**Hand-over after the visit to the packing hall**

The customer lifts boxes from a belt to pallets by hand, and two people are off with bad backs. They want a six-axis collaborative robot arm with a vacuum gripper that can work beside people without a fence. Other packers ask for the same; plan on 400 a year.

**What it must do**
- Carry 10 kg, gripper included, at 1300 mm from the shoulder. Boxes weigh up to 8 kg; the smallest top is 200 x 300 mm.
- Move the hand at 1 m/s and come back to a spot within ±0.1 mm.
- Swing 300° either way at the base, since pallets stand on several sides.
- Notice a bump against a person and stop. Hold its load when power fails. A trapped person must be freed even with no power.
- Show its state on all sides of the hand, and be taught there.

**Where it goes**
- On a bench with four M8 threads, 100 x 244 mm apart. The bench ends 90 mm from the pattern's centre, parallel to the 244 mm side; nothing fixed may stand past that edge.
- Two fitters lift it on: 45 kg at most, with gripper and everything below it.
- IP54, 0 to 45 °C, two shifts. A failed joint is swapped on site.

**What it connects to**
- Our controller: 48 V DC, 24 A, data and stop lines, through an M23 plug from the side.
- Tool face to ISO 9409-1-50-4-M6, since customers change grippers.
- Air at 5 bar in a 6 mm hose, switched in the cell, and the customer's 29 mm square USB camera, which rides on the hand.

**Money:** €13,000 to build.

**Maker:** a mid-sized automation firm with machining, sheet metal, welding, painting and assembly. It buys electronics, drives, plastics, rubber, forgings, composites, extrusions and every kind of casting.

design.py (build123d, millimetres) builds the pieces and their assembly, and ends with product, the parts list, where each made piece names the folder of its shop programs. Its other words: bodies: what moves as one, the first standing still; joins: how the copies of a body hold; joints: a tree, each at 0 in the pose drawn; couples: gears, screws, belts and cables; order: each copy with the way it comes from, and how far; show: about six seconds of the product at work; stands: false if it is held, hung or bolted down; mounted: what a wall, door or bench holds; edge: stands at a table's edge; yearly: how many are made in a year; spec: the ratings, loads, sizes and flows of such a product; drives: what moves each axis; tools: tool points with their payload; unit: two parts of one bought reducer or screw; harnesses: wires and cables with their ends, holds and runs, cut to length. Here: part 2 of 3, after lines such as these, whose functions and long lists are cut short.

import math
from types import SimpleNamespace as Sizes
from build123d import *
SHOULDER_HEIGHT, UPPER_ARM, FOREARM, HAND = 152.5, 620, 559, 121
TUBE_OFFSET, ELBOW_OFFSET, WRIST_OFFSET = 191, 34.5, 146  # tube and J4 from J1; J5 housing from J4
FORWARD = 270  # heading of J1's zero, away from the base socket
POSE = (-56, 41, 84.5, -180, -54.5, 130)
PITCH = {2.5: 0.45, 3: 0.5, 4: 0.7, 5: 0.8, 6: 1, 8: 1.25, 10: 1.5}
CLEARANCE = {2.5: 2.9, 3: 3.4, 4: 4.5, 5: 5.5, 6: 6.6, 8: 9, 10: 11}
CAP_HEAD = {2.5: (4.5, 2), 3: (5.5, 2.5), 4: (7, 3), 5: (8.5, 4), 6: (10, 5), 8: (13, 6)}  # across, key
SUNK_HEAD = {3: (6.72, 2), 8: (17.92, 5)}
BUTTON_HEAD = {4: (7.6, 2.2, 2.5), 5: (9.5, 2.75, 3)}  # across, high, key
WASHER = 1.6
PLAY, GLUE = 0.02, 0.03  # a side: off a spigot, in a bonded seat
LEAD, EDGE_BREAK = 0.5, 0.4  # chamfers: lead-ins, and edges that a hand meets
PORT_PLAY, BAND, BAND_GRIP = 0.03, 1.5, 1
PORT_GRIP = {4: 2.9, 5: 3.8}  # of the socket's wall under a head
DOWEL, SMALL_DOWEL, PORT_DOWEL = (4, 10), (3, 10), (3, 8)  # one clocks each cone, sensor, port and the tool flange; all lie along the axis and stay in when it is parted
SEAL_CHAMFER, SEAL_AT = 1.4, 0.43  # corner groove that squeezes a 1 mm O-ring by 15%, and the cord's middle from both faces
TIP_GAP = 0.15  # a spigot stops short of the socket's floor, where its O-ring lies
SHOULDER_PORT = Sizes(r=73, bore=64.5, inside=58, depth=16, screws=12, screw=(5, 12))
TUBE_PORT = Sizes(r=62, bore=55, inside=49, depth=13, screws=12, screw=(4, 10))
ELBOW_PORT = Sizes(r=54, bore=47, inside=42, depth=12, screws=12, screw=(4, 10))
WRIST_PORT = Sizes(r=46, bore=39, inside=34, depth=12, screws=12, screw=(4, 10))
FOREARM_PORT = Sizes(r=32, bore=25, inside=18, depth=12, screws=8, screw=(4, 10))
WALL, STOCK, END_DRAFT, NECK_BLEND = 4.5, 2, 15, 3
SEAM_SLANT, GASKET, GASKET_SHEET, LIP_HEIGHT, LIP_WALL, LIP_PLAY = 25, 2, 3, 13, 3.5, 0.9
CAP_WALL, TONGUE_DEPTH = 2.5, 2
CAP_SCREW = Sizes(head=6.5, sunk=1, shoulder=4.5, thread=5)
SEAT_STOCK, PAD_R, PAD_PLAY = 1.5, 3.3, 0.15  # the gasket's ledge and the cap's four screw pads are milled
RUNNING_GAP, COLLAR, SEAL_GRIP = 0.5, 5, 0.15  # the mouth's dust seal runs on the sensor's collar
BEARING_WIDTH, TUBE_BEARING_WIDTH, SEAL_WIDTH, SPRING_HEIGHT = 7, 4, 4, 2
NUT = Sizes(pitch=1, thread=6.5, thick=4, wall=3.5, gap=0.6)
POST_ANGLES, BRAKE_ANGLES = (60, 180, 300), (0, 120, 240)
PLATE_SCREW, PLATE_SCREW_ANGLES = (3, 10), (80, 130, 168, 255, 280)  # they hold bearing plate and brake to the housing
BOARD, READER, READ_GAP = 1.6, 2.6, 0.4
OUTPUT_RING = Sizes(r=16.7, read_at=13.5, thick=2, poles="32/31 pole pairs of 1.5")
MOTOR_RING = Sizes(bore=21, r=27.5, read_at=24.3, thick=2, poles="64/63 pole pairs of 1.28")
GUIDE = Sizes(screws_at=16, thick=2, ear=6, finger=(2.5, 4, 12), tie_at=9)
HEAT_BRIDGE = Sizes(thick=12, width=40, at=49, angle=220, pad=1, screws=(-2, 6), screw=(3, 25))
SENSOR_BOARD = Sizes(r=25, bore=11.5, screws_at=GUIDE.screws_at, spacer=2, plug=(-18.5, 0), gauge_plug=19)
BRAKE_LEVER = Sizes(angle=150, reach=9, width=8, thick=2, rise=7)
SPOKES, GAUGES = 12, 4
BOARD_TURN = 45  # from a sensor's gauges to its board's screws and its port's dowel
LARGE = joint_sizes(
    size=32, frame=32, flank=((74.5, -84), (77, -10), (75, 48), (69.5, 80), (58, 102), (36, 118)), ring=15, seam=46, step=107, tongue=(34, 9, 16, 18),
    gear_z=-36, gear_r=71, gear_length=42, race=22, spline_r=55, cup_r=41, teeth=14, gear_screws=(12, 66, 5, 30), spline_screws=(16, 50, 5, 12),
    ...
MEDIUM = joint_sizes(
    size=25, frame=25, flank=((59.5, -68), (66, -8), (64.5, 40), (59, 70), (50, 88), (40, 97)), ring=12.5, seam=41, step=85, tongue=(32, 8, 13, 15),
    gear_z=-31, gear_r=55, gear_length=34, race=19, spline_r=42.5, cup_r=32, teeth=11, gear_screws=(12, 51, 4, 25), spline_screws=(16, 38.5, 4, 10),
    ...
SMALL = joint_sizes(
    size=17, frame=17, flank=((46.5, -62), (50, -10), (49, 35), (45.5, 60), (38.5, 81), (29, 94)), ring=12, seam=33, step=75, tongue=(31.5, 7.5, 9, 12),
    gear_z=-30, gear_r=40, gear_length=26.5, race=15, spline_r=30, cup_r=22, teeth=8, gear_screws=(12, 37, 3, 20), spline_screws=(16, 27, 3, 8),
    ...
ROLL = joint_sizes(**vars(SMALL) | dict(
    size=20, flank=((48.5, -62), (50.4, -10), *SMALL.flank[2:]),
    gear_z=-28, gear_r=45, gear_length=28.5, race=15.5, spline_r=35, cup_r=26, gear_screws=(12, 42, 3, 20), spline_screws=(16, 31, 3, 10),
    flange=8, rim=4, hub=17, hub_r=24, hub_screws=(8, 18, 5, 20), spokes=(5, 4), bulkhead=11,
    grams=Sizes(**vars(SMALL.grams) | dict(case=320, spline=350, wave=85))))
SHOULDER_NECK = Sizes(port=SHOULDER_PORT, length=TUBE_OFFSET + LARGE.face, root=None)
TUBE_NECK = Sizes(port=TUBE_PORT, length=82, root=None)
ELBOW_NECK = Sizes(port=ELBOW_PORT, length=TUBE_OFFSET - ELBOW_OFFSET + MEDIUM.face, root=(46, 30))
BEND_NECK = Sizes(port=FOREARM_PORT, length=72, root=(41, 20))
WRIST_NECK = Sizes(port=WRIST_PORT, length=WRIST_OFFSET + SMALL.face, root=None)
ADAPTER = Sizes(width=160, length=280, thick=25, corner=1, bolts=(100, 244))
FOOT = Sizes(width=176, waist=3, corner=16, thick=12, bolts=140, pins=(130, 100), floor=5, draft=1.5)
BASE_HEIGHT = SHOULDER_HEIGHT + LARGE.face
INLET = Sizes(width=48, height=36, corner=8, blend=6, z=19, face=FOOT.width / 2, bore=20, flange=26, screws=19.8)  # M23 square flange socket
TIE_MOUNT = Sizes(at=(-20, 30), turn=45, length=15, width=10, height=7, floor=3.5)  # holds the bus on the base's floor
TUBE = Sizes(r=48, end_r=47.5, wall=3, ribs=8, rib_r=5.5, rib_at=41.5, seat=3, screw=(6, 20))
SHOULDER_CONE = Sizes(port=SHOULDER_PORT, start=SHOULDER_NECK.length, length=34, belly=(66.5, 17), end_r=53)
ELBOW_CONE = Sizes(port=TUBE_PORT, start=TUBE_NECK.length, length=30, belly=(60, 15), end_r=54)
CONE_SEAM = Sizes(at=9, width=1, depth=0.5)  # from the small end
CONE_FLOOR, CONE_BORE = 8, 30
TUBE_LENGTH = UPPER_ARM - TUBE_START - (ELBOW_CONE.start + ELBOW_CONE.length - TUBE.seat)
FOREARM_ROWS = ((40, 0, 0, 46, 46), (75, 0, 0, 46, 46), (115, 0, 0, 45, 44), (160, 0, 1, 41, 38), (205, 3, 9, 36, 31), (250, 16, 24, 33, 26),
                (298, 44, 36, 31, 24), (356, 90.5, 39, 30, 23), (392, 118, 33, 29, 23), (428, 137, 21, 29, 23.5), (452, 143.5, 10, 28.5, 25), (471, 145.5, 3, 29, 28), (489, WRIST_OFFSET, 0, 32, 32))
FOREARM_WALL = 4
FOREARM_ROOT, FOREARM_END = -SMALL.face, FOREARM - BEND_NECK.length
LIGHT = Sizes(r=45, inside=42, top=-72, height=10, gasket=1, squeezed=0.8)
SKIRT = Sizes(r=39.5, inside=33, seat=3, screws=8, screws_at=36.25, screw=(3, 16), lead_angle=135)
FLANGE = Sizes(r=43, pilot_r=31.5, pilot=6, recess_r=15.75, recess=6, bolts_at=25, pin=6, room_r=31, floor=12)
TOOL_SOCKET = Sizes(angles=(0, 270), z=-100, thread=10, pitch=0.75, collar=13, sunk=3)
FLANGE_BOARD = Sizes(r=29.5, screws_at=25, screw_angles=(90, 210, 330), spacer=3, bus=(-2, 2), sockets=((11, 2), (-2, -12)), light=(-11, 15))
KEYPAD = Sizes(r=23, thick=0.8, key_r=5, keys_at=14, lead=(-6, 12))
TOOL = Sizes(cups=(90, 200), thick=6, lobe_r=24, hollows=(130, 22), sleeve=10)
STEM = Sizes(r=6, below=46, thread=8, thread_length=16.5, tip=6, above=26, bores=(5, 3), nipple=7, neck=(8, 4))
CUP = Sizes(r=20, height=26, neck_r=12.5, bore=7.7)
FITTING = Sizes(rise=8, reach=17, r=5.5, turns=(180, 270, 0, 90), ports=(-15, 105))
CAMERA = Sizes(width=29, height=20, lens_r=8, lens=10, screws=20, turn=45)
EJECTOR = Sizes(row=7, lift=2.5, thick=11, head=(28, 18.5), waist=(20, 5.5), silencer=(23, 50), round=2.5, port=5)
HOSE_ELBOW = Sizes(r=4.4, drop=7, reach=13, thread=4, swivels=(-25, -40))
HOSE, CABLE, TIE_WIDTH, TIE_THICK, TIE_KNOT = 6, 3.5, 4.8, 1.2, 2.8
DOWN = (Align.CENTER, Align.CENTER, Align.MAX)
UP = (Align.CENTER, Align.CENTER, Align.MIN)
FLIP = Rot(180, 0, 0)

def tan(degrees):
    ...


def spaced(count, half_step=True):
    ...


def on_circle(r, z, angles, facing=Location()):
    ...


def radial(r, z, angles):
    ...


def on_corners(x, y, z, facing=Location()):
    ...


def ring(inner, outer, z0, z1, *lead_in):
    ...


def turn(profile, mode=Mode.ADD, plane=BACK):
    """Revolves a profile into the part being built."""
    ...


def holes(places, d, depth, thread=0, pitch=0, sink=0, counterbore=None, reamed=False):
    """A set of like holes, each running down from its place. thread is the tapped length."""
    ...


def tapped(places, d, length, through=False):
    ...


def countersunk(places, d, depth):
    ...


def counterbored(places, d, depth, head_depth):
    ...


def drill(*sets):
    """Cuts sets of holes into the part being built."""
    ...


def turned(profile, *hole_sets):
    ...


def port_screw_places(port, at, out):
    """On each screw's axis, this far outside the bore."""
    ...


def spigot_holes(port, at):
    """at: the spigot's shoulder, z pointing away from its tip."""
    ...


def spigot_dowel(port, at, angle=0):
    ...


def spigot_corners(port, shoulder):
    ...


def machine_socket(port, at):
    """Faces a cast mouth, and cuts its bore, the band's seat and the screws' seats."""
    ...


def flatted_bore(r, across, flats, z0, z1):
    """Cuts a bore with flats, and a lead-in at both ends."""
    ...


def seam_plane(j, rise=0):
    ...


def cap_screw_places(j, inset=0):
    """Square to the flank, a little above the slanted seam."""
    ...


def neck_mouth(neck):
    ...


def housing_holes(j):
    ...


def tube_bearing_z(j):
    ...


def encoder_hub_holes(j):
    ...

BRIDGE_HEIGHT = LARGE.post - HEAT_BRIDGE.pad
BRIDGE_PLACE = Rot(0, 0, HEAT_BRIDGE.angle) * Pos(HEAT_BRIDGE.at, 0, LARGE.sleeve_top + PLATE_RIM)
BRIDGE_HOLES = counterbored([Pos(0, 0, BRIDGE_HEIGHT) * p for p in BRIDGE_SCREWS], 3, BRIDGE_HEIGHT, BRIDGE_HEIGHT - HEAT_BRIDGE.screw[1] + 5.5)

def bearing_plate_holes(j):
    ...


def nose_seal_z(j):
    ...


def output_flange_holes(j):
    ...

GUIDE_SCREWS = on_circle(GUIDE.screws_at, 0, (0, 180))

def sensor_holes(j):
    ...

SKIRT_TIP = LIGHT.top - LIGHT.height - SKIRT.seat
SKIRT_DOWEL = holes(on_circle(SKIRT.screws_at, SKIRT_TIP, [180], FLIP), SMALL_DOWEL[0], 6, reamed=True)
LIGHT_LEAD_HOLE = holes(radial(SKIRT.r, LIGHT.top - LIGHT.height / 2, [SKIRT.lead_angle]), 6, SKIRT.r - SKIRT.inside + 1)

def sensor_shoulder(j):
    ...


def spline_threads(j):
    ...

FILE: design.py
def make_brake(j):
    """Coil body, armature and end plate, with the disc's room between the last two. With the cap off, a finger on the lever lifts the armature without any power."""
    top, lever = j.brake_top, BRAKE_LEVER
    with BuildPart() as brake:
        turn([(j.shaft_r + 1, j.brake_z), (j.brake_r, j.brake_z), (j.brake_r, top, 0.3), (j.shaft_r + 4, top), (j.shaft_r + 4, top - 2.4), (j.brake_r - 6, top - 2.4),
              (j.brake_r - 6, top - 5.6), (j.shaft_r + 1, top - 5.6)])
        with Locations(Rot(0, 0, lever.angle) * Pos(j.brake_r - 1, 0, top - 8)):  # the lever springs back, and is drawn at rest as one with the body
            Box(lever.reach, lever.width, lever.thick, align=(Align.MIN, Align.CENTER, Align.MIN))
            with Locations((lever.reach, 0, 0)):
                Box(lever.thick, lever.width, 8 + lever.rise, align=UP)
        drill(holes(on_circle(j.brake_r - 3.25, top, BRAKE_ANGLES), CLEARANCE[3], j.brake_length))
    return brake.part


def make_brake_disc(j):
    with BuildPart() as disc:
        turn(ring(0, j.brake_r - 6.5, j.brake_top - 5.5, j.brake_top - 2.5))
        flatted_bore(j.track_r + PLAY, j.hexagon + 4 * PLAY, 6, j.brake_top - 5.5, j.brake_top - 2.5)
    return disc.part


def make_motor_code_ring():
    return turned(ring(MOTOR_RING.bore, MOTOR_RING.r, -MOTOR_RING.thick, 0, LEAD))


def make_output_code_ring(j):
    bore, low = j.tube_r + GLUE, -OUTPUT_RING.thick
    return turned([(bore, low - RUNNING_GAP), (bore + 0.9, low - RUNNING_GAP), (bore + 0.9, low), (OUTPUT_RING.r, low), (OUTPUT_RING.r, 0), (bore, 0)])


def rotor_bearing(j):
    return Sizes(name=f"{j.bearing}-2RS", bore=j.shaft_r, r=j.bearing_r, width=BEARING_WIDTH, wall=1.9, grams=j.grams.bearing)


def tube_bearing(j):
    name, r = j.tube_bearing
    return Sizes(name=f"{name}-ZZ", bore=j.tube_r, r=r, width=TUBE_BEARING_WIDTH, wall=1, grams=j.tube_r / 2)


def ball_track(b, r):
    return [(r, 0.3 * b.width), (r - 0.4 * b.wall, b.width / 2, "arc"), (r, 0.7 * b.width)]


def make_inner_ring(b):
    land = b.bore + b.wall
    return turned([(b.bore, 0, 0.3), (land, 0), *ball_track(b, land), (land, b.width), (b.bore, b.width, 0.3)])


def make_outer_ring(b):  # balls and cage are drawn as part of this ring
    inner, land, w = b.bore + b.wall + 0.05, b.r - b.wall, b.width
    return turned([(inner, 0.3), (land, 0.3), (land, 0), (b.r, 0, 0.3), (b.r, w, 0.3), (land, w), (land, w - 0.3), (inner, w - 0.3), *ball_track(b, inner)[::-1]])


def make_wave_spring(j):
    return turned(ring(j.bearing_r - 3, j.bearing_r - 0.5, 0, SPRING_HEIGHT))  # free height 4; drawn as its fitted envelope


def make_lip_seal(bore, r):
    return turned([(bore, 0), (bore + 0.8, 0), (bore + 1.2, 2.8), (r - 1, 2.8), (r - 1, 0), (r, 0), (r, SEAL_WIDTH, 0.3), (bore + 0.5, SEAL_WIDTH), (bore, 1)])


def make_dust_seal(j):
    """A thin PTFE lip that keeps out dust and splashes; it drags 0.16 N m on the shoulder and 0.05 on the wrist. The gear's own seal holds the grease."""
    lip, r = j.collar_r - SEAL_GRIP, j.mouth_r + SEAL_GRIP
    return turned([(lip, 1), (lip + 0.3, 1), (lip + 1.5, 3.2), (r - 1, 3.2), (r - 1, 0), (r, 0), (r, SEAL_WIDTH), (lip + 1.4, SEAL_WIDTH), (lip, 1.4)])


def make_gap_pad():
    with BuildPart() as pad:
        Box(HEAT_BRIDGE.thick - 1, HEAT_BRIDGE.width - 4, HEAT_BRIDGE.pad + 0.25, align=UP)
    return pad.part


def make_o_ring(bore, cord):
    with BuildPart() as o_ring:
        Torus((bore + cord) / 2, cord / 2)
    return o_ring.part


def make_post(length):
    with BuildPart() as post:
        with BuildSketch():
            RegularPolygon(2.75, 6, major_radius=False)
        extrude(amount=length)
        Cylinder(1.5, 8, align=DOWN)
        drill(holes([Pos(0, 0, length)], 3, 7))
    return post.part


def make_gauge():
    with BuildPart() as gauge:
        Box(3.6, 4, 0.5, align=UP)
    return gauge.part


def make_cap_screw(d, length):
    head, key = CAP_HEAD[d]
    with BuildPart() as screw:
        turn([(0, -length), (d / 2, -length, d / 10), (d / 2, 0), (head / 2, 0), (head / 2, d, d / 10), (0, d)])
        with BuildSketch(Plane.XY.offset(d)):
            RegularPolygon(key / 2, 6, major_radius=False)
        extrude(amount=-0.55 * d, mode=Mode.SUBTRACT)
    return screw.part


def make_sunk_screw(d, length):
    head, key = SUNK_HEAD[d]
    with BuildPart() as screw:
        turn([(0, -length), (d / 2, -length, d / 10), (d / 2, (d - head) / 2), (head / 2, 0), (0, 0)])
        with BuildSketch():
            RegularPolygon(key / 2, 6, major_radius=False)
        extrude(amount=-0.44 * d, mode=Mode.SUBTRACT)
    return screw.part


def make_button_screw(d, length):
    head, high, key = BUTTON_HEAD[d]
    with BuildPart() as screw:
        turn([(0, -length), (d / 2, -length, d / 10), (d / 2, 0), (head / 2, 0), (head / 2, 0.15 * high), (0.37 * head, 0.65 * high, "arc"), (0.2 * head, high), (0, high)])
        with BuildSketch(Plane.XY.offset(high)):
            RegularPolygon(key / 2, 6, major_radius=False)
        extrude(amount=-0.6 * high, mode=Mode.SUBTRACT)
    return screw.part


def make_shoulder_screw():
    """Its origin is on the cap's outside."""
    s, seat = CAP_SCREW, -CAP_WALL - PAD_PLAY
    with BuildPart() as screw:
        turn([(0, seat - s.thread), (1.5, seat - s.thread, 0.3), (1.5, seat), (s.shoulder / 2, seat), (s.shoulder / 2, -s.sunk), (s.head / 2, -s.sunk), (s.head / 2, 0, 0.3), (0, 0)])
        with BuildSketch():
            RegularPolygon(1, 6, major_radius=False)
        extrude(amount=-1.5, mode=Mode.SUBTRACT)
    return screw.part


def make_set_screw(d, length):
    with BuildPart() as screw:
        turn([(0, -length), (d / 2, -length, 0.12 * d), (d / 2, 0), (0, 0)])
        with BuildSketch():
            RegularPolygon(d / 4, 6, major_radius=False)
        extrude(amount=-0.4 * length, mode=Mode.SUBTRACT)
    return screw.part


def make_dowel(d, length):
    return turned([(0, 0), (d / 2, 0, 0.3), (d / 2, length, 0.3), (0, length)])


# ================================================================ Base
FOOT_PINS = on_corners(*FOOT.pins, 0)[::2]
ADAPTER_HOLES = Sizes(foot=tapped(on_corners(FOOT.bolts, FOOT.bolts, ADAPTER.thick), 8, 19.5),
                      pins=holes([Pos(0, 0, ADAPTER.thick) * p for p in FOOT_PINS], 5, 8, reamed=True),
                      bench=countersunk(on_corners(*ADAPTER.bolts, ADAPTER.thick), 8, ADAPTER.thick))
ADAPTER_EDGE_HOLE = tapped(radial(ADAPTER.length / 2, 17, [270]), 8, 12)
INLET_FACE = Pos(0, INLET.face, INLET.z) * Rot(-90, 0, 0)
BASE_MOUTH = Pos(0, 0, BASE_HEIGHT)
TIE_MOUNT_PLACE = Pos(*TIE_MOUNT.at, FOOT.floor) * Rot(0, 0, TIE_MOUNT.turn)
BASE_HOLES = Sizes(bolts=holes(on_corners(FOOT.bolts, FOOT.bolts, FOOT.thick), CLEARANCE[8], FOOT.thick, counterbore=(18, 1)),
                   pins=holes([p * FLIP for p in FOOT_PINS], 5.05, 6, reamed=True),
                   mount=tapped([TIE_MOUNT_PLACE], 3, FOOT.floor, through=True),
                   inlet=holes([INLET_FACE], INLET.bore, 29),
                   inlet_screws=tapped([INLET_FACE * p for p in on_corners(INLET.screws, INLET.screws, 0)], 3, 7))


def make_adapter_plate():
    with BuildPart() as plate:
        Box(ADAPTER.width, ADAPTER.length, ADAPTER.thick, align=UP)
        fillet(plate.edges().filter_by(Axis.Z), ADAPTER.corner)
        chamfer(plate.edges().filter_by(Plane.XY), EDGE_BREAK)
        drill(*vars(ADAPTER_HOLES).values(), ADAPTER_EDGE_HOLE)
    return plate.part


def foot_outline(inset):
    """A square with round corners and slightly hollow sides."""
    half = FOOT.width / 2 + 1 - inset
    with BuildSketch() as outline:
        with BuildLine():
            for angle in spaced(4, False):
                ThreePointArc(*(Vector(x, y).rotate(Axis.Z, angle) for x, y in ((half, -half), (half - FOOT.waist, 0), (half, half))))
        make_face()
        fillet(outline.vertices(), FOOT.corner - inset)
    return outline.sketch


def base_casting():
    port, top, lean = SHOULDER_PORT, BASE_HEIGHT + STOCK, tan(FOOT.draft)
    seat = BASE_HEIGHT - port.depth
    with BuildPart() as casting:
        loft([Pos(0, 0, -STOCK) * foot_outline(0), Pos(0, 0, FOOT.thick) * foot_outline((FOOT.thick + STOCK) * lean)], ruled=True)
        turn([(0, 0), (port.r + seat * lean, 0), (port.r + (seat - top) * lean, top), (0, top)])
        fillet(casting.edges().filter_by(GeomType.CIRCLE).filter_by(lambda e: e.is_closed).sort_by(Axis.Z)[0], 4)
        with BuildSketch(Plane.XY.offset(-STOCK)):
            with Locations((0, INLET.face + STOCK - 15)):
                RectangleRounded(INLET.width, 30, INLET.corner)
        boss = extrude(amount=INLET.height + STOCK, taper=FOOT.draft, mode=Mode.PRIVATE)
        add(boss.fillet(INLET.blend, boss.edges().group_by(Axis.Z)[-1]))
        turn([(0, FOOT.floor), (port.bore - STOCK - 1.5, FOOT.floor, 4), (port.bore - STOCK + 0.5, top), (0, top)], Mode.SUBTRACT)
    return casting.part


def make_base():
    with BuildPart() as base:
        add(base_casting())
        split(bisect_by=Plane.XY, keep=Keep.TOP)
        with Locations(INLET_FACE):
            Box(INLET.width + 4, 2 * INLET.height, 5, align=UP, mode=Mode.SUBTRACT)
        machine_socket(SHOULDER_PORT, BASE_MOUTH)
        drill(*vars(BASE_HOLES).values())
    return base.part


def make_tie_mount():
    m = TIE_MOUNT
    with BuildPart() as mount:
        Box(m.length, m.width, m.height, align=UP)
        with Locations((0, 0, m.height - 2)), GridLocations(m.length - 5.5, 0, 2, 1):
            Box(3, m.width, 1.5, mode=Mode.SUBTRACT)
        drill(counterbored([Pos(0, 0, m.height)], 3, m.height, m.height - m.floor))
    return mount.part


def make_base_socket():
    with BuildPart() as socket:
        with BuildSketch():
            RectangleRounded(INLET.flange, INLET.flange, 3)
        extrude(amount=3)
        turn([(0, -12), (INLET.bore / 2 - 0.2, -12, LEAD), (INLET.bore / 2 - 0.2, 1), (10.5, 1), (10.5, 9), (11.2, 9), (11.2, 22, LEAD), (9, 22), (9, 10), (0, 10)])
        drill(holes(on_corners(INLET.screws, INLET.screws, 3), 3.2, 3))
    return socket.part


# ================================================================ Upper arm and forearm
def cone_profile(cone):
    port, seat = cone.port, cone.length - TUBE.seat
    floor, tip = seat - CONE_FLOOR, TIP_GAP - port.depth
    return [(port.inside, tip, LEAD), *spigot_corners(port, 0), (port.r, 0, EDGE_BREAK), (*cone.belly, "arc"), (cone.end_r, cone.length, EDGE_BREAK),
            (TUBE.end_r + 2 * PORT_PLAY, cone.length, LEAD), (TUBE.end_r + 2 * PORT_PLAY, seat), (CONE_BORE, seat, 1), (CONE_BORE, floor, 1), (TUBE.r + 0.5, floor), (port.inside, 3)]


def cone_holes(cone):
    return holes(on_circle(TUBE.rib_at, cone.length - TUBE.seat, spaced(TUBE.ribs)), CLEARANCE[TUBE.screw[0]], CONE_FLOOR)


def cone_dowel(cone):
    return holes(on_circle(TUBE.rib_at, cone.length - TUBE.seat, [0]), DOWEL[0] + 0.05, CONE_FLOOR, reamed=True)


def cone_flank(cone):
    return Edge.make_three_point_arc((cone.port.r, 0), cone.belly, (cone.end_r, cone.length))


def cone_seam(cone):
    """Root radius, from and to of the fine groove round a cone."""
    top = cone.length - CONE_SEAM.at
    return round(cone_flank(cone).find_intersection_points(Axis((0, top, 0), (1, 0, 0)))[0].X - CONE_SEAM.depth, 1), top - CONE_SEAM.width, top


def cone_screw_holes(cone):
    """Two flush screws on the cap's side."""
    flank = cone_flank(cone)
    spot, lean = flank @ 0.22, flank.tangent_angle_at(0.22) - 90
    places = [p * Rot(0, -lean, 0) for p in radial(spot.X, spot.Y, (175, 185))]
    return holes(places, 3, 8, thread=7, pitch=PITCH[3], sink=SUNK_HEAD[3][0])


def make_cone(cone):
    port, (root, z0, z1) = cone.port, cone_seam(cone)
    with BuildPart() as piece:
        turn(cone_profile(cone))
        turn(ring(root, port.r, z0, z1), Mode.SUBTRACT)
        drill(cone_holes(cone), cone_dowel(cone), cone_screw_holes(cone), spigot_holes(port, Location()), spigot_dowel(port, Location()))
    return piece.part


def tube_section():
    with BuildSketch() as room:
        Circle(TUBE.r - TUBE.wall)
        with Locations(*on_circle(TUBE.rib_at, 0, [0, *spaced(TUBE.ribs)])):  # one more rib takes the dowels
            Circle(TUBE.rib_r, mode=Mode.SUBTRACT)
        fillet([v for v in room.vertices() if abs(v.Y) > 1 and math.hypot(v.X, v.Y) > TUBE.r - TUBE.wall - 0.01], 2)
    with BuildSketch() as profile:
        Circle(TUBE.r)
        add(room.sketch, mode=Mode.SUBTRACT)
    return profile.sketch


TUBE_ENDS = (0, FLIP), (TUBE_LENGTH, Location())
TUBE_HOLES = [tapped(on_circle(TUBE.rib_at, z, spaced(TUBE.ribs), facing), TUBE.screw[0], 14) for z, facing in TUBE_ENDS]
TUBE_DOWELS = [holes(on_circle(TUBE.rib_at, z, [0], facing), DOWEL[0], 6, reamed=True) for z, facing in TUBE_ENDS]


def make_tube():
    with BuildPart() as tube:
        extrude(tube_section(), TUBE_LENGTH)
        with Locations(Location(), Pos(0, 0, TUBE_LENGTH) * FLIP):
            add(turned([(TUBE.end_r - SEAL_CHAMFER - 1, -1), (TUBE.r + 1, -1), (TUBE.r + 1, TUBE.seat + 0.2), (TUBE.end_r, TUBE.seat + 0.2), (TUBE.end_r, SEAL_CHAMFER)]), mode=Mode.SUBTRACT)
        drill(*TUBE_HOLES, *TUBE_DOWELS)
    return tube.part


def forearm_plane(row):
    z, y, lean = row[:3]
    return Plane(Pos(0, y, z) * Rot(-lean, 0, 0) * Rot(0, 0, 90))


def forearm_loft(inset):
    with BuildPart() as limb:
        for row in FOREARM_ROWS:
            with BuildSketch(forearm_plane(row)):
                Ellipse(row[3] - inset, row[4] - inset)
        loft()
    return limb.part


FOREARM_MOUTH = Pos(0, 0, FOREARM_ROOT) * FLIP
FOREARM_SHOULDER = Pos(0, WRIST_OFFSET, FOREARM_END) * FLIP
FOREARM_DOWEL = spigot_dowel(FOREARM_PORT, FOREARM_SHOULDER, 90)


def forearm_outside():
    root, end = WRIST_PORT, FOREARM_PORT
    tip = -end.depth - STOCK
    with BuildPart() as casting:
        add(forearm_loft(0))
        with Locations(FOREARM_MOUTH):
            add(turned([(0, STOCK + root.r * tan(END_DRAFT)), (root.r + 2, STOCK - 0.5), (root.r + 2, 60), (0, 60)]), mode=Mode.SUBTRACT)
        with Locations(FOREARM_SHOULDER):
            add(turned([(0, tip - end.bore * tan(END_DRAFT)), (end.bore + STOCK, tip), (end.bore + STOCK, -STOCK - 3), (end.r - 0.5, -STOCK - 0.5), (end.r - 1, 0), (0, 0)]))
    return casting.part


def forearm_room():
    """The wall thickens round the socket, and toward the spigot."""
    root, end = WRIST_PORT, FOREARM_PORT
    with BuildPart() as room:
        add(forearm_loft(FOREARM_WALL))
        with Locations(FOREARM_MOUTH):
            add(turned([(root.bore - STOCK, 40), (root.bore - STOCK, -root.depth - 1), (root.r - 2, -root.depth - 25), (root.r - 2, 40)]), mode=Mode.SUBTRACT)
        with Locations(FOREARM_SHOULDER):
            add(turned([(0, -end.depth - 30), (end.bore - 2, -end.depth - 28), (end.bore - 2, 0), (0, 0)]))
            add(turned([(end.inside, -50), (end.r, -50), (end.r, 24), (end.inside, 4)]), mode=Mode.SUBTRACT)
    return room.part


def make_forearm():
    end = FOREARM_PORT
    tip = TIP_GAP - end.depth
    with BuildPart() as forearm:
        add(forearm_outside())
        add(forearm_room(), mode=Mode.SUBTRACT)
        machine_socket(WRIST_PORT, FOREARM_MOUTH)
        with Locations(FOREARM_SHOULDER):
            add(turned([(0, tip - 6), (end.r + 2, tip - 6), (end.r + 2, 0), *spigot_corners(end, 0)[::-1], (0, tip)]), mode=Mode.SUBTRACT)
        drill(spigot_holes(end, FOREARM_SHOULDER), FOREARM_DOWEL)
    return forearm.part


# ================================================================ Tool flange
FLANGE_TOP, FLANGE_FLOOR = LIGHT.top - LIGHT.height, FLANGE.floor - HAND
FLANGE_PROFILE = [(0, FLANGE.recess - HAND), (FLANGE.recess_r, FLANGE.recess - HAND), (FLANGE.recess_r, -HAND, LEAD), (FLANGE.pilot_r, -HAND, LEAD), (FLANGE.pilot_r, FLANGE.pilot - HAND),
                  (FLANGE.r, FLANGE.pilot - HAND, 2), (FLANGE.r, FLANGE_TOP, 0.3), (SKIRT.r, FLANGE_TOP, LEAD), (SKIRT.r, SKIRT_TIP), (FLANGE.room_r, SKIRT_TIP, LEAD),
                  (FLANGE.room_r, FLANGE_FLOOR), (0, FLANGE_FLOOR)]
FLANGE_HOLES = Sizes(tool=tapped(on_circle(FLANGE.bolts_at, -HAND, spaced(4), FLIP), 6, 8),
                     pin=holes(on_circle(FLANGE.bolts_at, -HAND, [180], FLIP), FLANGE.pin, 7, reamed=True),
                     skirt=counterbored(on_circle(SKIRT.screws_at, FLANGE.pilot - HAND, spaced(SKIRT.screws), FLIP), 3, 30, 20),
                     dowel=holes([p * FLIP for p in SKIRT_DOWEL.places], SMALL_DOWEL[0] + 0.05, 5, reamed=True),
                     board=tapped(on_circle(FLANGE_BOARD.screws_at, FLANGE_FLOOR, FLANGE_BOARD.screw_angles), 2.5, 6),
                     sockets=holes(radial(FLANGE.r, TOOL_SOCKET.z, TOOL_SOCKET.angles), TOOL_SOCKET.thread, 13, thread=13, pitch=TOOL_SOCKET.pitch, counterbore=(TOOL_SOCKET.collar + 1, TOOL_SOCKET.sunk)))
LIGHT_LOW, LIGHT_HIGH = FLANGE_TOP + LIGHT.squeezed, LIGHT.top - LIGHT.squeezed
LIGHT_PROFILE = [(SKIRT.r + 0.2, LIGHT_LOW), (LIGHT.r, LIGHT_LOW, 1), (LIGHT.r, LIGHT_HIGH), (LIGHT.inside, LIGHT_HIGH, 0.3), (LIGHT.inside, LIGHT_LOW + 1.2), (SKIRT.r + 0.2, LIGHT_LOW + 1.2)]
LIGHT_GASKET = SKIRT.r, LIGHT.r - 1


def make_tool_flange():
    return turned(FLANGE_PROFILE, *vars(FLANGE_HOLES).values())


def make_light_ring():
    return turned(LIGHT_PROFILE)


def make_light_gasket():
    return turned(ring(*LIGHT_GASKET, 0, LIGHT.gasket))


def make_lead_bush():
    r, wall = LIGHT_LEAD_HOLE.d / 2 + 0.1, SKIRT.r - SKIRT.inside + 0.25
    return turned([(2, -wall - 1), (4, -wall - 1), (4, -wall), (r, -wall), (r, -1, LEAD), (2, -1)])


def make_light_strip():
    middle = LIGHT.top - LIGHT.height / 2
    with BuildPart() as strip:
        turn(ring(SKIRT.r + 0.02, SKIRT.r + 0.6, middle - 2.5, middle + 2.5))
        with Locations((0, 0, middle)), PolarLocations(SKIRT.r + 1, 24):
            Box(1.2, 3.5, 2.8)
    return strip.part


def make_tool_socket():
    return turned([(0, -8), (TOOL_SOCKET.thread / 2, -8, LEAD), (TOOL_SOCKET.thread / 2, 0), (TOOL_SOCKET.collar / 2, 0), (TOOL_SOCKET.collar / 2, 3, LEAD), (4, 3), (4, -3), (2.8, -3), (2.8, 2), (0, 2)])


def make_flange_board():
    with BuildPart() as board:
        with BuildSketch():
            Circle(FLANGE_BOARD.r)
            with Locations(*on_circle(FLANGE_BOARD.screws_at, 0, FLANGE_BOARD.screw_angles)):
                Circle(1.35, mode=Mode.SUBTRACT)
        extrude(amount=BOARD)
    return board.part


def make_board_spacer(board):
    return turned(ring(1.35, 2.5, 0, board.spacer))


def make_keypad():
    with BuildPart() as keypad:
        Cylinder(KEYPAD.r, KEYPAD.thick, align=UP)
        with Locations(Pos(0, 0, KEYPAD.thick), *on_circle(KEYPAD.keys_at, KEYPAD.thick, spaced(4))):
            Cone(KEYPAD.key_r, KEYPAD.key_r - 1, 0.5, align=UP)
    return keypad.part


# ================================================================ Vacuum tool: z = 0 on the flange's face, the cups below
TOOL_HOLES = Sizes(flange=holes(on_circle(FLANGE.bolts_at, 0, spaced(4)), TOOL.sleeve, TOOL.thick),
                   pin=holes(on_circle(FLANGE.bolts_at, 0, [180]), FLANGE.pin + 0.1, TOOL.thick),
                   stems=holes(on_corners(*TOOL.cups, 0), STEM.thread + 0.4, TOOL.thick),
                   camera=holes(on_circle(CAMERA.screws / 2, 0, (CAMERA.turn, CAMERA.turn + 180)), CLEARANCE[3], TOOL.thick))
STEM_FOOT, STEM_STEP = -TOOL.thick - STEM.below, -TOOL.thick - 4
STEM_PROFILE = [(STEM.bores[0] / 2, STEM_FOOT - STEM.nipple), (STEM.r, STEM_FOOT - STEM.nipple, 2), (STEM.r, -TOOL.thick - WASHER, LEAD),
                (STEM.thread / 2, -TOOL.thick - WASHER), (STEM.thread / 2, STEM.thread_length - TOOL.thick - 1), (STEM.tip / 2, STEM.thread_length - TOOL.thick), (STEM.tip / 2, STEM.above, 0.6),
                (STEM.bores[1] / 2, STEM.above), (STEM.bores[1] / 2, STEM_STEP + 0.6), (STEM.bores[0] / 2, STEM_STEP)]
STEM_NECK = STEM.neck[0] / 2, STEM_FOOT - STEM.neck[1], STEM_FOOT  # the cup snaps over the barb below it


def tool_outline():
    """Four round lobes, joined by hollow arcs that touch them."""
    x, y = (size / 2 for size in TOOL.cups)
    side_r, end_r = TOOL.hollows
    lobe = Vector(x, y)
    side = Vector(x + math.sqrt((side_r + TOOL.lobe_r) ** 2 - y * y), 0)
    end = Vector(0, y + math.sqrt((end_r + TOOL.lobe_r) ** 2 - x * x))
    a, b = (lobe + (centre - lobe).normalized() * TOOL.lobe_r for centre in (side, end))
    with BuildSketch() as outline:
        with BuildLine():
            corner = ThreePointArc(a, lobe + lobe.normalized() * TOOL.lobe_r, b)
            mirror([corner, *mirror(corner, Plane.XZ).edges()], Plane.YZ)
            mirror(ThreePointArc(a, side - (side_r, 0), (a.X, -a.Y)), Plane.YZ)
            mirror(ThreePointArc(b, end - (0, end_r), (-b.X, b.Y)), Plane.XZ)
        make_face()
    return outline.sketch


def make_tool_plate():
    with BuildPart() as plate:
        extrude(tool_outline(), -TOOL.thick)
        drill(*vars(TOOL_HOLES).values())
    return plate.part


def make_plate_sleeve():
    return turned(ring(CLEARANCE[6] / 2, TOOL.sleeve / 2 - 0.05, -TOOL.thick, 0))


def make_stem():
    root, z0, z1 = STEM_NECK
    with BuildPart() as stem:
        turn(STEM_PROFILE)
        turn(ring(root, STEM.r + 1, z0, z1), Mode.SUBTRACT)
    return stem.part


def make_cup():
    r, h, neck = CUP.r, CUP.height, CUP.neck_r
    return turned([(CUP.bore / 2, 0), (CUP.bore / 2, -STEM.neck[1]), (STEM.r, -STEM.neck[1]), (STEM.r, -9), (3, -9),
                   (3, 8 - h), (r - 6, 5 - h), (r - 2, -h), (r - 0.5, -h), (r, 7 - h, "arc"), (r - 3, 13 - h), (neck, 15 - h), (neck, 0, 2)])


# The feed points upward, so that its hose winds round the wrist above the other fittings.
CUP_INLET, CUP_OUTLET = radial(FITTING.reach, FITTING.rise, FITTING.ports)
FEED_INLET = Pos(0, 0, FITTING.rise + FITTING.reach)


def make_fitting(*mouths):
    """Push-in fitting on a stem's M6 tip."""
    with BuildPart() as fitting:
        turn([(0, -6), (4.5, -6), (FITTING.r + 0.5, 2), (FITTING.r + 0.5, FITTING.rise + FITTING.r + 1, 0.8), (0, FITTING.rise + FITTING.r + 1)])
        with Locations(*mouths):
            Cylinder(FITTING.r, FITTING.reach - 1, align=DOWN)
        drill(holes(mouths, 4, FITTING.reach - 1), holes([Pos(0, 0, -6) * FLIP], 5, FITTING.rise + 9, counterbore=(6, 6)))
    return fitting.part


def make_nut(d, across, height):
    flat = across / 2
    with BuildPart() as nut:
        with BuildSketch():
            RegularPolygon(flat, 6, major_radius=False)
        extrude(amount=height)
        turn([(d / 2, 0), (flat, 0), (1.17 * flat, d / 10), (1.17 * flat, height - d / 10), (flat, height), (d / 2, height)], Mode.INTERSECT)
    return nut.part


CAMERA_THREADS = tapped(on_circle(CAMERA.screws / 2, 0, (0, 180)), 3, 5)


def make_camera():
    with BuildPart() as camera:
        with BuildSketch():
            RectangleRounded(CAMERA.width, CAMERA.width, 3)
        extrude(amount=-CAMERA.height)
        front = -CAMERA.height - CAMERA.lens
        turn([(0, front + 1), (CAMERA.lens_r - 2, front + 1), (CAMERA.lens_r - 1, front), (CAMERA.lens_r, front), (CAMERA.lens_r, -CAMERA.height), (0, -CAMERA.height)])
        drill(CAMERA_THREADS)
    return camera.part


EJECTOR_ROW = FOREARM_ROWS[EJECTOR.row]
EJECTOR_OFF = EJECTOR_ROW[3] + EJECTOR.thick / 2 + 2  # it bridges the hollow of the bend
EJECTOR_HEAD = -(EJECTOR.waist[1] + EJECTOR.head[1]) / 2
EJECTOR_PORTS = tapped([Pos(0, EJECTOR.head[0] / 2, EJECTOR_HEAD + side * EJECTOR.head[1] / 4) * Rot(-90, 0, -90 * side) for side in (-1, 1)], EJECTOR.port, 5)  # air, vacuum

def make_ejector():
    """A head with both ports in its underside, a waist for the tie, and a round-ended silencer."""
    e, (high, long) = EJECTOR, EJECTOR.silencer
    with BuildPart() as ejector:
        with BuildSketch(Plane.YZ) as silencer:
            with Locations((0, (e.waist[1] + long) / 2)):
                Rectangle(high, long)
            fillet(silencer.vertices().group_by(Axis.Y)[-1], high / 2 - 1)
        extrude(amount=e.thick / 2, both=True)
        fillet([edge for edge in ejector.edges() if abs(edge.center().X) > 1 and edge.center().Z > e.waist[1]], e.round)
        with BuildSketch():
            RectangleRounded(e.thick, e.waist[0], e.round)
        extrude(amount=e.waist[1] / 2, both=True)
        with BuildSketch(Plane.XY.offset(EJECTOR_HEAD)) as head:
            Rectangle(e.thick, e.head[0])
            fillet(head.vertices().group_by(Axis.Y)[0], e.round)
        extrude(amount=e.head[1] / 2, both=True)
        drill(EJECTOR_PORTS)
    return ejector.part


ELBOW_MOUTH = radial(HOSE_ELBOW.reach, HOSE_ELBOW.drop, [0])[0]


def make_hose_elbow():
    e, stud = HOSE_ELBOW, EJECTOR.port / 2
    with BuildPart() as elbow:
        turn([(0, -e.thread), (stud, -e.thread, LEAD), (stud, 0), (e.r + 0.2, 0), (e.r + 0.2, e.drop + e.r + 1, 0.8), (0, e.drop + e.r + 1)])
        with Locations(ELBOW_MOUTH):
            Cylinder(e.r, e.reach - 1, align=DOWN)
        drill(holes([ELBOW_MOUTH], 4, e.reach + 1), holes([Pos(0, 0, -e.thread) * FLIP], 2.5, e.thread + e.drop))
    return elbow.part


def make_forearm_tie():
    with BuildPart() as tie:
        for grow, mode in ((TIE_THICK, Mode.ADD), (0, Mode.SUBTRACT)):
            with BuildSketch():
                Ellipse(*(half + 0.2 + grow for half in EJECTOR_ROW[3:]))
                with Locations((-EJECTOR_OFF / 2, -EJECTOR.lift)):
                    RectangleRounded(EJECTOR_OFF + EJECTOR.thick + 2 * grow, EJECTOR.waist[0] + 2 * grow, EJECTOR.round + grow)
            extrude(amount=TIE_WIDTH / 2, both=True, mode=mode)
    return tie.part


def make_round_tie(r):
    with BuildPart() as tie:
        turn(ring(r, r + TIE_THICK, -TIE_WIDTH / 2, TIE_WIDTH / 2))
        with Locations((r + 3, 0, 0)):
            Box(5, 8, 8)
    return tie.part


# ================================================================ Where the links and joints stand
def frame(link, origin, neck, cap):
    return link * Plane(origin, neck, cap).location


def at(place, x=0, y=0, z=0):
    return [round(v, 3) for v in (place * Pos(x, y, z)).position]


def way(place, x=0, y=0, z=0):
    return [round(v, 7) for v in (place * Pos(x, y, z)).position - place.position]


BASE = Pos(0, 0, ADAPTER.thick)
SHOULDER = BASE * Pos(0, 0, SHOULDER_HEIGHT) * Rot(0, 0, FORWARD + POSE[0])
UPPER = SHOULDER * Rot(0, POSE[1], 0)
ELBOW = UPPER * Pos(0, ELBOW_OFFSET, UPPER_ARM) * Rot(0, POSE[2], 0)
FORE = ELBOW * Rot(0, 0, POSE[3])
WRIST = FORE * Pos(0, 0, FOREARM) * Rot(0, POSE[4], 0)
LINKS = ["base", "shoulder", "upper arm", "elbow", "forearm", "wrist", "flange"]

# body carries the housing and driven the gear's output; sense is -1 where the cap points against the axis.
J1, J2, J3, J4, J5, J6 = AXES = [
    Sizes(name="J1", j=LARGE, neck=SHOULDER_NECK, housing="Shoulder housing", body="shoulder", driven="base", sense=1, place=frame(SHOULDER, (0, 0, 0), (0, 1, 0), (0, 0, 1))),
    Sizes(name="J2", j=LARGE, neck=SHOULDER_NECK, housing="Shoulder housing", body="upper arm", driven="shoulder", sense=1, place=frame(UPPER, (0, TUBE_OFFSET, 0), (0, 0, 1), (0, 1, 0))),
    Sizes(name="J3", j=MEDIUM, neck=TUBE_NECK, housing="Elbow housing", body="upper arm", driven="elbow", sense=1, place=frame(UPPER, (0, TUBE_OFFSET, UPPER_ARM), (0, 0, -1), (0, 1, 0))),
    Sizes(name="J4", j=ROLL, neck=ELBOW_NECK, housing="Roll housing", body="elbow", driven="forearm", sense=-1, place=frame(ELBOW, (0, 0, 0), (0, 1, 0), (0, 0, -1))),
    Sizes(name="J5", j=SMALL, neck=BEND_NECK, housing="Bend housing", body="forearm", driven="wrist", sense=1, place=frame(FORE, (0, WRIST_OFFSET, FOREARM), (0, 0, -1), (0, 1, 0))),
    Sizes(name="J6", j=SMALL, neck=WRIST_NECK, housing="Wrist housing", body="wrist", driven="flange", sense=-1, place=frame(WRIST, (0, 0, 0), (0, 1, 0), (0, 0, -1)))]
for axis in AXES:
    axis.mouth = axis.place * neck_mouth(axis.neck)
for axis, mouth in ((J1, BASE * BASE_MOUTH), (J2, J1.mouth), (J3, J4.mouth), (J4, FORE * FOREARM_MOUTH), (J5, J6.mouth)):
    axis.output = mouth * sensor_shoulder(axis.j).inverse()
J6.output = J6.place * Rot(0, 0, -POSE[5])
TUBE_PLACE = J2.mouth * Pos(0, 0, SHOULDER_CONE.length - TUBE.seat)
TOOL_PLACE = J6.output * Pos(0, 0, -HAND)
CAMERA_PLACE = TOOL_PLACE * Pos(0, 0, -TOOL.thick) * Rot(0, 0, CAMERA.turn)
TIE_PLACE = FORE * forearm_plane(EJECTOR_ROW).location
EJECTOR_PLACE = TIE_PLACE * Pos(-EJECTOR_OFF, -EJECTOR.lift, 0)

# ================================================================ Parts list, and the order in which it goes together
PIECES, PLACES, BODIES, JOINS, ORDER = {}, {}, {name: [] for name in LINKS}, [], []
DARK, SILVER = "#2b303d", "#c3c2bf"


def made(name, material, finish, **more):
    PIECES[name] = {"folder": name.lower().replace(" ", "_"), "material": material, "finish": finish, **more}
    return name


def bought(name, what, finish=None, **more):
    PIECES[name] = {"bought": what, **({"finish": finish} if finish else {}), **more}
    return name


def put(piece, body, *places):
    """Places copies of a piece on a body, and gives their names."""
    known = PLACES.setdefault(piece, [])
    names = [f"{piece}-{len(known) + k + 1}" for k in range(len(places))]
    known.extend(places)
    BODIES.setdefault(body, []).extend(names)
    return names


def step(names, place, side=1, travel=60):
    return {"put": names, "from": way(place, z=side), "travel": travel}


def join(first, second, how):
    JOINS.extend([a, second[0], how] for a in first)


def threads(h):
    return [{"male": False, "d": h.d, "pitch": h.pitch, "from": at(p), "to": at(p, z=-h.thread)} for p in h.places]


def cap_screws(d, length, body, place, spots, rise=0):
    """The step that drives a set of parallel socket cap screws."""
    places = [place * p * Pos(0, 0, rise) for p in spots]
    return step(put(bought(f"Screw M{d}x{length}", f"ISO4762 M{d}x{length}"), body, *places), places[0], travel=length + 80)


def one_by_one(screw, body, places):
    """A step for each of the screws that point different ways."""
    return [step(put(screw, body, p), p, travel=20) for p in places]


def set_screws(length, body, places):
    return [step(put(bought(f"Set screw M3x{length}", f"ISO4026 M3x{length}"), body, p), p, travel=20) for p in places]


def dowel(size, body, place, holder):
    """The step that presses a dowel in; place is its inner end."""
    pin = put(bought("Dowel {}x{}".format(*size), "ISO2338 {}x{}".format(*size)), body, place)
    join(pin, holder, "press")
    return step(pin, place, travel=20)


def bearing_rings(name, b, outer_body, inner_body, place):
    what = f"ball bearing {b.name} {2 * b.bore:g} x {2 * b.r:g} x {b.width}"
    return [put(bought(name.format(side), what, "steel", grams=share * b.grams), body, place)[0] for side, share, body in (("inner", 0.3, inner_body), ("outer", 0.7, outer_body))]


def shaft_seal(name, bore, r, body, place):
    return put(bought(name, f"shaft seal {2 * bore:g} x {2 * r:g} x {SEAL_WIDTH}", "black rubber", material="rubber NBR", grams=3), body, place)


def port_dowel(body, place, hole, holder):
    return dowel(PORT_DOWEL, body, place * hole.places[0] * Pos(0, 0, -hole.depth), holder)


def port_seal_bore(port):
    return round(2 * (port.bore - SEAL_AT) - 1, 1)


def close_port(link, side, port, body, mouth, band, colour=DARK):
    """A port's O-ring, the link that closes it, the leaning screws, and the band that is stretched over them."""
    seal = put(bought(f"Port O ring {2 * port.bore:g}", f"ORING {port_seal_bore(port):g}x1"), body, mouth * Pos(0, 0, SEAL_AT - port.depth))
    d, length = port.screw
    screws = one_by_one(bought(f"Port screw M{d}x{length}", f"ISO7380 M{d}x{length}"), body, port_screw_places(port, mouth, PORT_GRIP[d]))
    ring_name = made(band, "rubber EPDM", f"{colour} rubber", folder=f"band_{2 * port.r}")
    return [step(seal, mouth, side), step(link, mouth, side), *screws, {"put": put(ring_name, body, mouth), "in_place": "opened"}]


def board_screws(spacer, height, body, place, spots, length, more=0):
    """Steps for the nylon spacers under a small board, and for its screws; more is what lies on the board under their heads."""
    spacers = put(bought(spacer, f"nylon spacer 2.7 x 5 x {height}", "white plastic", material="PA6", grams=0.05), body, *(place * p for p in spots))
    return step(spacers, place * spots[0]), cap_screws(2.5, length, body, place, spots, height + BOARD + more)


def wire_guide(j, body, place):
    return put(made(f"Wire guide {2 * j.tube_bore:g}", "PA12", "white plastic"), body, place)


def fit_motor(a):
    """Housing, seal, stator, the rotor with both its bearings, and the bearing plate, all from the back."""
    j, h, n, rotor = a.j, a.place, a.j.frame, f"{a.name} rotor"
    motor = f"frameless servo motor {2 * j.stator_r} x {j.stack}, 48 V, {j.motor}"
    a.case = put(made(a.housing, "aluminium A356", f"{DARK} paint"), a.body, h)
    seal = shaft_seal(f"Lip seal {n}", j.track_r, j.seal_r, a.body, h * Pos(0, 0, j.seal_z))
    front, back = (bearing_rings(f"Bearing {{}} ring {n}", rotor_bearing(j), a.body, rotor, h * Pos(0, 0, z)) for z in (j.floor - BEARING_WIDTH, j.plate_z))
    a.stator = put(bought(f"Stator {n}", motor, "copper", grams=j.grams.stator), a.body, h)
    a.magnets = put(bought(f"Magnet rotor {n}", motor, "blackened steel", grams=j.grams.rotor), rotor, h)
    nut_thread = [{"male": True, "d": 2 * j.cam_r, "pitch": NUT.pitch, "from": [0, 0, j.spline_z], "to": [0, 0, j.spline_z + NUT.thread]}]
    a.shaft = put(made(f"Rotor shaft {n}", "alloy steel 42CrMo4", "steel", threads=nut_thread), rotor, h)
    spring = put(bought(f"Wave spring {n}", f"nested wave spring for a {2 * j.bearing_r:g} bore, free height 4, {j.preload} N at {SPRING_HEIGHT}", "steel", material="spring steel", grams=4),
                 a.body, h * Pos(0, 0, j.plate_z + BEARING_WIDTH))
    plate = put(made(f"Bearing plate {n}", "aluminium 6061-T6", "aluminium"), a.body, h)
    post_threads = [{"male": True, "d": 3, "pitch": 0.5, "from": [0, 0, 0], "to": [0, 0, -8]}, *threads(tapped([Pos(0, 0, j.post)], 3, 7))]
    posts = put(bought(f"Board post {n}", f"hexagon spacer M3 x {j.post}, male-female", "zinc steel", grams=j.post / 5, threads=post_threads), a.body,
                *(h * p * Rot(0, 0, 30) for p in bearing_plate_holes(j).posts.places))
    for names, seat, how in ((seal, a.case, "press"), (a.stator, a.case, "glue"), (front[:1] + back[:1], a.shaft, "press"), (a.magnets, a.shaft, "glue")):
        join(names, seat, how)
    return [{"put": a.case}, step(seal, h, travel=130), step(a.stator, h, travel=130),
            {"group": rotor, "steps": [{"put": a.shaft}, step(a.magnets, h, travel=80), step(front, h, -1, 80), step(back, h)]}, step([f"@{rotor}"], h, travel=180),
            step(spring, h, travel=100), step(plate, h, travel=100), cap_screws(*PLATE_SCREW, a.body, h, bearing_plate_holes(j).screws.places), step(posts, h, travel=100)]


def fit_brake(a):
    """Brake and encoder hub, from the back."""
    j, h, n, rotor = a.j, a.place, a.j.frame, f"{a.name} rotor"
    brake = f"spring-applied brake 48 V {j.brake}, with hand release lever"
    a.brake = put(bought(f"Brake {n}", brake, "blackened steel", grams=j.grams.brake), a.body, h)
    disc = put(bought(f"Brake disc {n}", brake, "#7a6a50 plastic", grams=j.grams.disc), rotor, h)
    hub = put(made(f"Encoder hub {n}", "aluminium 6061-T6", "aluminium"), rotor, h)
    code = put(bought("Motor code ring", f"magnetic nonius ring, {MOTOR_RING.poles}", "#4a3f3a plastic", grams=11), rotor, h * Pos(0, 0, j.ring_top))
    join(code, hub, "glue")
    return [step(a.brake + disc, h, travel=100), cap_screws(3, 20 if n == 17 else 25, a.body, h, bearing_plate_holes(j).brake.places, j.brake_length),
            {"group": f"{a.name} hub", "steps": [{"put": hub}, step(code, h)]}, step([f"@{a.name} hub"], h), *set_screws(4, rotor, [h * p for p in encoder_hub_holes(j).places])]


def fit_lead_bush():
    place = J6.output * LIGHT_LEAD_HOLE.places[0]
    bush = put(bought("Lead bush", "rubber cable bush for a 6 hole", "black rubber", material="rubber EPDM", grams=0.2), "flange", place)
    join(bush, J6.sensor, "press")
    return [{"put": bush, "path": [way(place, z=-8), way(J6.output, z=-30)]}]


def fit_gear(a):
    """Gear, its nut and the output flange from the front, with each O-ring greased into its groove beforehand.
    The brake isn't on yet, so a socket on the shaft's bare hexagon holds it while the nut is tightened."""
    j, h, o, n, rotor = a.j, a.place, a.output, a.j.size, f"{a.name} rotor"
    gear = f"strain wave reducer size {n}, 100:1, high-torque hat type with sealed crossed roller bearing"
    case = put(bought(f"Flexspline and outer ring {n}", gear, "steel", grams=j.grams.case), a.body, h)
    spline = put(bought(f"Circular spline {n}", gear, "blackened steel", grams=j.grams.spline, threads=threads(spline_threads(j))), a.driven, o)
    wave = put(bought(f"Wave generator {n}", gear, "steel", grams=j.grams.wave), rotor, h)
    a.mesh = wave + (case if a in (J1, J2) else spline)  # it drives the circular spline through the flexspline
    nut_thread = [{"male": False, "d": 2 * j.cam_r, "pitch": NUT.pitch, "from": [0, 0, 0], "to": [0, 0, NUT.thick]}]
    nut = put(bought(f"Lock nut {j.frame}", f"thin slotted lock nut M{2 * j.cam_r:g}x{NUT.pitch}", "blackened steel", grams=0.7 * j.cam_r, threads=nut_thread), rotor, h * Pos(0, 0, j.spline_z + NUT.gap))
    face_seal = put(bought(f"Gear O ring {n}", f"ORING {2 * j.spline_r + 6.4:g}x1"), a.body, h * Pos(0, 0, j.gear_z - 0.4))
    spline_seal = put(bought(f"Spline O ring {n}", f"ORING {2 * j.cup_r + 2.4:g}x1"), a.driven, o * Pos(0, 0, j.spline_z + 0.4))
    flange = put(made(f"Output flange {n}", "aluminium 7075-T6", "aluminium"), a.driven, o)
    nose_seal = shaft_seal(f"Nose seal {j.frame}", j.end_r, j.nose_seal_r, a.driven, o * Pos(0, 0, nose_seal_z(j) + SEAL_WIDTH) * FLIP)
    pin = dowel(SMALL_DOWEL, a.driven, o * output_flange_holes(j).dowel.places[0] * Pos(0, 0, -5), flange)
    join(nose_seal, flange, "press")
    return [{"group": f"{a.name} gear", "steps": [{"put": case + spline}, step(face_seal, h), step(spline_seal, h, -1)]}, step([f"@{a.name} gear"], h, -1, 80),
            cap_screws(*j.gear_screws[2:], a.body, h, housing_holes(j).gear.places, j.race), step(wave, h, -1), step(nut, h, -1),
            {"group": f"{a.name} output", "steps": [{"put": flange}, step(nose_seal, o), pin]}, step([f"@{a.name} output"], o, -1),
            cap_screws(*j.spline_screws[2:], a.driven, o, output_flange_holes(j).spline.places)]


def fit_cable_tube(a):
    """The cable tube with its bearing and code ring, from the back."""
    j, h, o, rotor = a.j, a.place, a.output, f"{a.name} rotor"
    tube = put(made(f"Cable tube {j.frame}", "aluminium 6061-T6", "aluminium"), a.driven, o)
    bearing = bearing_rings(f"Tube bearing {{}} ring {2 * j.tube_r:g}", tube_bearing(j), rotor, a.driven, h * Pos(0, 0, tube_bearing_z(j)))
    code = put(bought(f"Output code ring {2 * j.tube_r:g}", f"magnetic nonius ring, {OUTPUT_RING.poles}, bore {2 * j.tube_r:g}", "#4a3f3a plastic", grams=7), a.driven, o * Pos(0, 0, j.ring_top))
    join(bearing[:1], tube, "press")
    join(code, tube, "glue")
    return [{"group": f"{a.name} tube", "steps": [{"put": tube}, step(bearing, o), step(code, o)]}, step([f"@{a.name} tube"], o, travel=190),
            *set_screws(3, a.driven, [o * p * Pos(0, 0, j.tube_seat - PLAY + 3 - j.boss_r) for p in output_flange_holes(j).tube.places])]


def fit_sensor(a):
    """Dust seal, torque sensor, its board and the wire guide, from the front."""
    j, h, o, n = a.j, a.place, a.output, a.j.size
    dust_seal = put(bought(f"Dust seal {n}", f"rubber-cased shaft seal {2 * j.collar_r:g} x {2 * j.mouth_r:g} x {SEAL_WIDTH} with a light PTFE lip", "black rubber", material="rubber NBR", grams=j.gear_r / 8),
                    a.body, h * Pos(0, 0, j.front + 0.2))
    a.sensor = put(made("Flange torque sensor" if a is J6 else f"Torque sensor {n}", "aluminium 7075-T6", f"{DARK} paint"), a.driven, o)
    a.gauge_places = [o * p for p in on_circle(j.gauge_r, j.gauge_z, spaced(GAUGES, False), FLIP)]
    a.gauges = put(bought("Strain gauge", "half-bridge shear strain gauge 1 kohm with leads", "#c9822b plastic", grams=0.05), a.driven, *a.gauge_places)
    a.sensor_board_place = o * Pos(0, 0, j.hub_face - SENSOR_BOARD.spacer) * Rot(0, 0, BOARD_TURN) * FLIP
    a.sensor_board = put(made("Sensor board", "FR4", "green plastic"), a.driven, a.sensor_board_place)
    a.front_guide_place = a.sensor_board_place * Pos(0, 0, BOARD) * Rot(0, 0, 270)
    a.front_guide = wire_guide(j, a.driven, a.front_guide_place)
    spacers, screws = board_screws("Board spacer", SENSOR_BOARD.spacer, a.driven, o, sensor_holes(j).board.places, 10, GUIDE.thick)
    join(dust_seal, a.case, "press")
    join(a.gauges, a.sensor, "glue")
    in_the_rim = fit_lead_bush() if a is J6 else [port_dowel(a.driven, o, spigot_dowel(j.port, sensor_shoulder(j)), a.sensor)]
    return [step(dust_seal, h, -1), {"group": f"{a.name} sensor", "steps": [{"put": a.sensor}, step(a.gauges, o, -1), *in_the_rim]}, step([f"@{a.name} sensor"], o, -1),
            cap_screws(*j.hub_screws[2:], a.driven, o, sensor_holes(j).hub.places, -sensor_holes(j).hub.counterbore[1]), spacers, step(a.sensor_board, o, -1), step(a.front_guide, o, -1), screws]


def fit_heat_bridge(a):
    place = a.place * BRIDGE_PLACE
    bridge = put(made("Heat bridge", "aluminium 6061-T6", "aluminium"), a.body, place)
    pad = put(bought("Gap pad", "thermal gap pad 1.25 thick, 3 W/mK, self-adhesive", "#7f9fc4 rubber", material="silicone", grams=1.5), a.body, place * Pos(0, 0, BRIDGE_HEIGHT))
    join(pad, bridge, "glue")
    return [step(bridge, place), cap_screws(*HEAT_BRIDGE.screw, a.body, place, BRIDGE_HOLES.places, -BRIDGE_HOLES.counterbore[1]), step(pad, place)]


def fit_board(a):
    j, h = a.j, a.place
    a.board = put(made(f"Drive board {j.frame}", "FR4", "green plastic"), a.body, h * Pos(0, 0, j.board_z))
    a.board_top = h * Pos(0, 0, j.board_z + BOARD)
    a.back_guide = wire_guide(j, a.body, a.board_top)
    nuts = put(bought("Nut M2.5", "ISO4032 M2.5"), a.body, *(a.board_top * p * Pos(0, 0, -BOARD) * FLIP for p in GUIDE_SCREWS))
    drive = [{"put": a.board}, step(a.back_guide, h), cap_screws(2.5, 6, a.body, a.board_top, GUIDE_SCREWS, GUIDE.thick), step(nuts, h, -1)]
    return [*(fit_heat_bridge(a) if j is LARGE else []), {"group": f"{a.name} drive", "steps": drive}, step([f"@{a.name} drive"], h),
            cap_screws(3, 6, a.body, a.board_top, on_circle(j.post_r, 0, POST_ANGLES))]


def joint_unit(a):
    return {"group": a.name, "steps": fit_motor(a) + fit_gear(a) + fit_brake(a) + fit_cable_tube(a) + fit_sensor(a) + fit_board(a)}


def close_cap(a):
    j, h = a.j, a.place
    gasket = put(made(f"Cap gasket {j.frame}", "foam", "black rubber"), a.body, h * seam_plane(j, GASKET - GASKET_SHEET).location)
    a.cap = put(made("Keypad cap" if a is J6 else f"Cap {j.frame}", "PC-ABS", f"{DARK} plastic"), a.body, h)
    lid = [step(a.cap, h, travel=90)]
    if a is J6:
        lid = [{"group": "keys", "steps": [{"put": a.cap}, step(keypad_copy, h)]}, step(["@keys"], h, travel=90)]
    seat = CAP_WALL + PAD_PLAY
    thread = [{"male": True, "d": 3, "pitch": PITCH[3], "from": [0, 0, -seat], "to": [0, 0, -seat - CAP_SCREW.thread]}]
    screw = bought("Shoulder screw M3", f"low-head shoulder screw M3 x {CAP_SCREW.thread}, shoulder {CAP_SCREW.shoulder}, with a nylon patch all round", "blackened steel", grams=0.7, threads=thread)
    return [step(gasket, h, travel=90), *lid, *one_by_one(screw, a.body, [h * p for p in cap_screw_places(j)])]


def round_tie(name, body, limb, place, r, head_angle):
    """A cable tie round a limb, to which hose and camera cable are tied in turn."""
    copy = put(bought(name, f"cable tie {TIE_WIDTH} x {round(2 * math.pi * r + 70, -1):g}", "black plastic", material="PA6", grams=2), body, place * Rot(0, 0, head_angle))
    join(copy, [limb], "tie")
    return Sizes(copy=copy, place=place, r=r)


def on_band(link, neck):
    return link * Pos(0, neck.length - neck.port.depth / 2, 0) * Rot(-90, 0, 0)


# Base
adapter = put(made("Adapter plate", "aluminium 6061-T6", "aluminium"), "base", Location())
foot_pins = put(bought("Dowel 5x12", "ISO2338 5x12"), "base", *(BASE * p * Pos(0, 0, -8) for p in FOOT_PINS))
base_copy = put(made("Base", "aluminium A356", f"{SILVER} paint"), "base", BASE)
inlet = put(bought("Base socket", "M23 flange socket, 30 A power and 7 A signal pins, earth pin bonded to its shell, sealed, with leads", "chrome", grams=55), "base", BASE * INLET_FACE)
washers = put(bought("Washer M8", "ISO7089 M8"), "base", *(BASE * p * Pos(0, 0, -1) for p in BASE_HOLES.bolts.places))
tie_mount = put(bought("Tie mount", "screw-on cable tie mount for M3", "white plastic", material="PA6-GF30", grams=1), "base", BASE * TIE_MOUNT_PLACE)
join(foot_pins, adapter, "press")
ORDER += [{"put": adapter}, step(foot_pins, BASE), step(base_copy, BASE), step(washers, BASE), cap_screws(8, 30, "base", BASE, BASE_HOLES.bolts.places, 0.6),
          step(inlet, BASE * INLET_FACE), cap_screws(3, 8, "base", BASE, BASE_HOLES.inlet_screws.places, 3), step(tie_mount, BASE), cap_screws(3, 8, "base", BASE, BASE_HOLES.mount.places, TIE_MOUNT.floor)]

# Shoulder
ORDER += [joint_unit(J1), *close_port(["@J1"], 1, SHOULDER_PORT, "base", BASE * BASE_MOUTH, "Base band", SILVER),
          joint_unit(J2), *close_port(["@J2"], 1, SHOULDER_PORT, "shoulder", J1.mouth, "Shoulder band")]

# Upper arm
tube_copy = put(made("Upper arm tube", "aluminium 6063-T6", "aluminium"), "upper arm", TUBE_PLACE)
tube_steps = [{"put": tube_copy}, *(dowel(DOWEL, "upper arm", TUBE_PLACE * h.places[0] * Pos(0, 0, -h.depth), tube_copy) for h in TUBE_DOWELS)]
cones = []
for cone_name, cone, mouth in (("Shoulder cone", SHOULDER_CONE, J2.mouth), ("Elbow cone", ELBOW_CONE, J3.mouth)):
    tube_seal = put(bought("Tube O ring", f"ORING {2 * TUBE.end_r - 1.7:g}x1"), "upper arm", mouth * Pos(0, 0, cone.length - TUBE.seat + SEAL_AT))
    cone_screws = [mouth * p for p in cone_screw_holes(cone).places]
    cones += put(made(cone_name, "aluminium 6061-T6", f"{DARK} paint"), "upper arm", mouth)
    tube_steps += [step(tube_seal, mouth, -1), step(cones[-1:], mouth, -1),
                   cap_screws(*TUBE.screw, "upper arm", mouth, [p * FLIP for p in cone_holes(cone).places], CONE_FLOOR),
                   port_dowel("upper arm", mouth, spigot_dowel(cone.port, Location()), cones[-1:]), *one_by_one(bought("Cone screw", "ISO10642 M3x6", "zinc steel"), "upper arm", cone_screws)]
ORDER += [{"group": "tube", "steps": tube_steps}, *close_port(["@tube"], 1, SHOULDER_PORT, "upper arm", J2.mouth, "Shoulder band"),
          joint_unit(J3), *close_port(["@J3"], -1, TUBE_PORT, "upper arm", J3.mouth, "Tube band")]

# Elbow, forearm and wrist
forearm_copy = put(made("Forearm", "aluminium A356", f"{DARK} paint"), "forearm", FORE)
ORDER += [joint_unit(J4), *close_port(["@J4"], -1, ELBOW_PORT, "elbow", J4.mouth, "Elbow band"),
          *close_port(forearm_copy, -1, WRIST_PORT, "forearm", FORE * FOREARM_MOUTH, "Wrist band"),
          port_dowel("forearm", FORE, FOREARM_DOWEL, forearm_copy), joint_unit(J5), *close_port(["@J5"], -1, FOREARM_PORT, "forearm", J5.mouth, "Forearm band"),
          joint_unit(J6), *close_port(["@J6"], -1, WRIST_PORT, "wrist", J6.mouth, "Wrist band")]

# Tool flange
light_strip = put(bought("Light strip", "flexible RGB LED strip 24 V 2 W, 5 wide, self-adhesive", "white plastic", grams=3), "flange", J6.output)
light_ring = put(made("Light ring", "acrylic", "#f3e8ff plastic"), "flange", J6.output)
light_gaskets = put(made("Light gasket", "silicone", "white rubber"), "flange", *(J6.output * Pos(0, 0, z) for z in (LIGHT.top - LIGHT.gasket, FLANGE_TOP)))
tool_flange = put(made("Tool flange", "aluminium 7075-T6", "aluminium"), "flange", J6.output)
flange_board = put(made("Flange board", "FR4", "green plastic"), "flange", J6.output * Pos(0, 0, FLANGE_FLOOR + FLANGE_BOARD.spacer))
socket_places = [J6.output * p * Pos(0, 0, -TOOL_SOCKET.sunk) for p in FLANGE_HOLES.sockets.places]
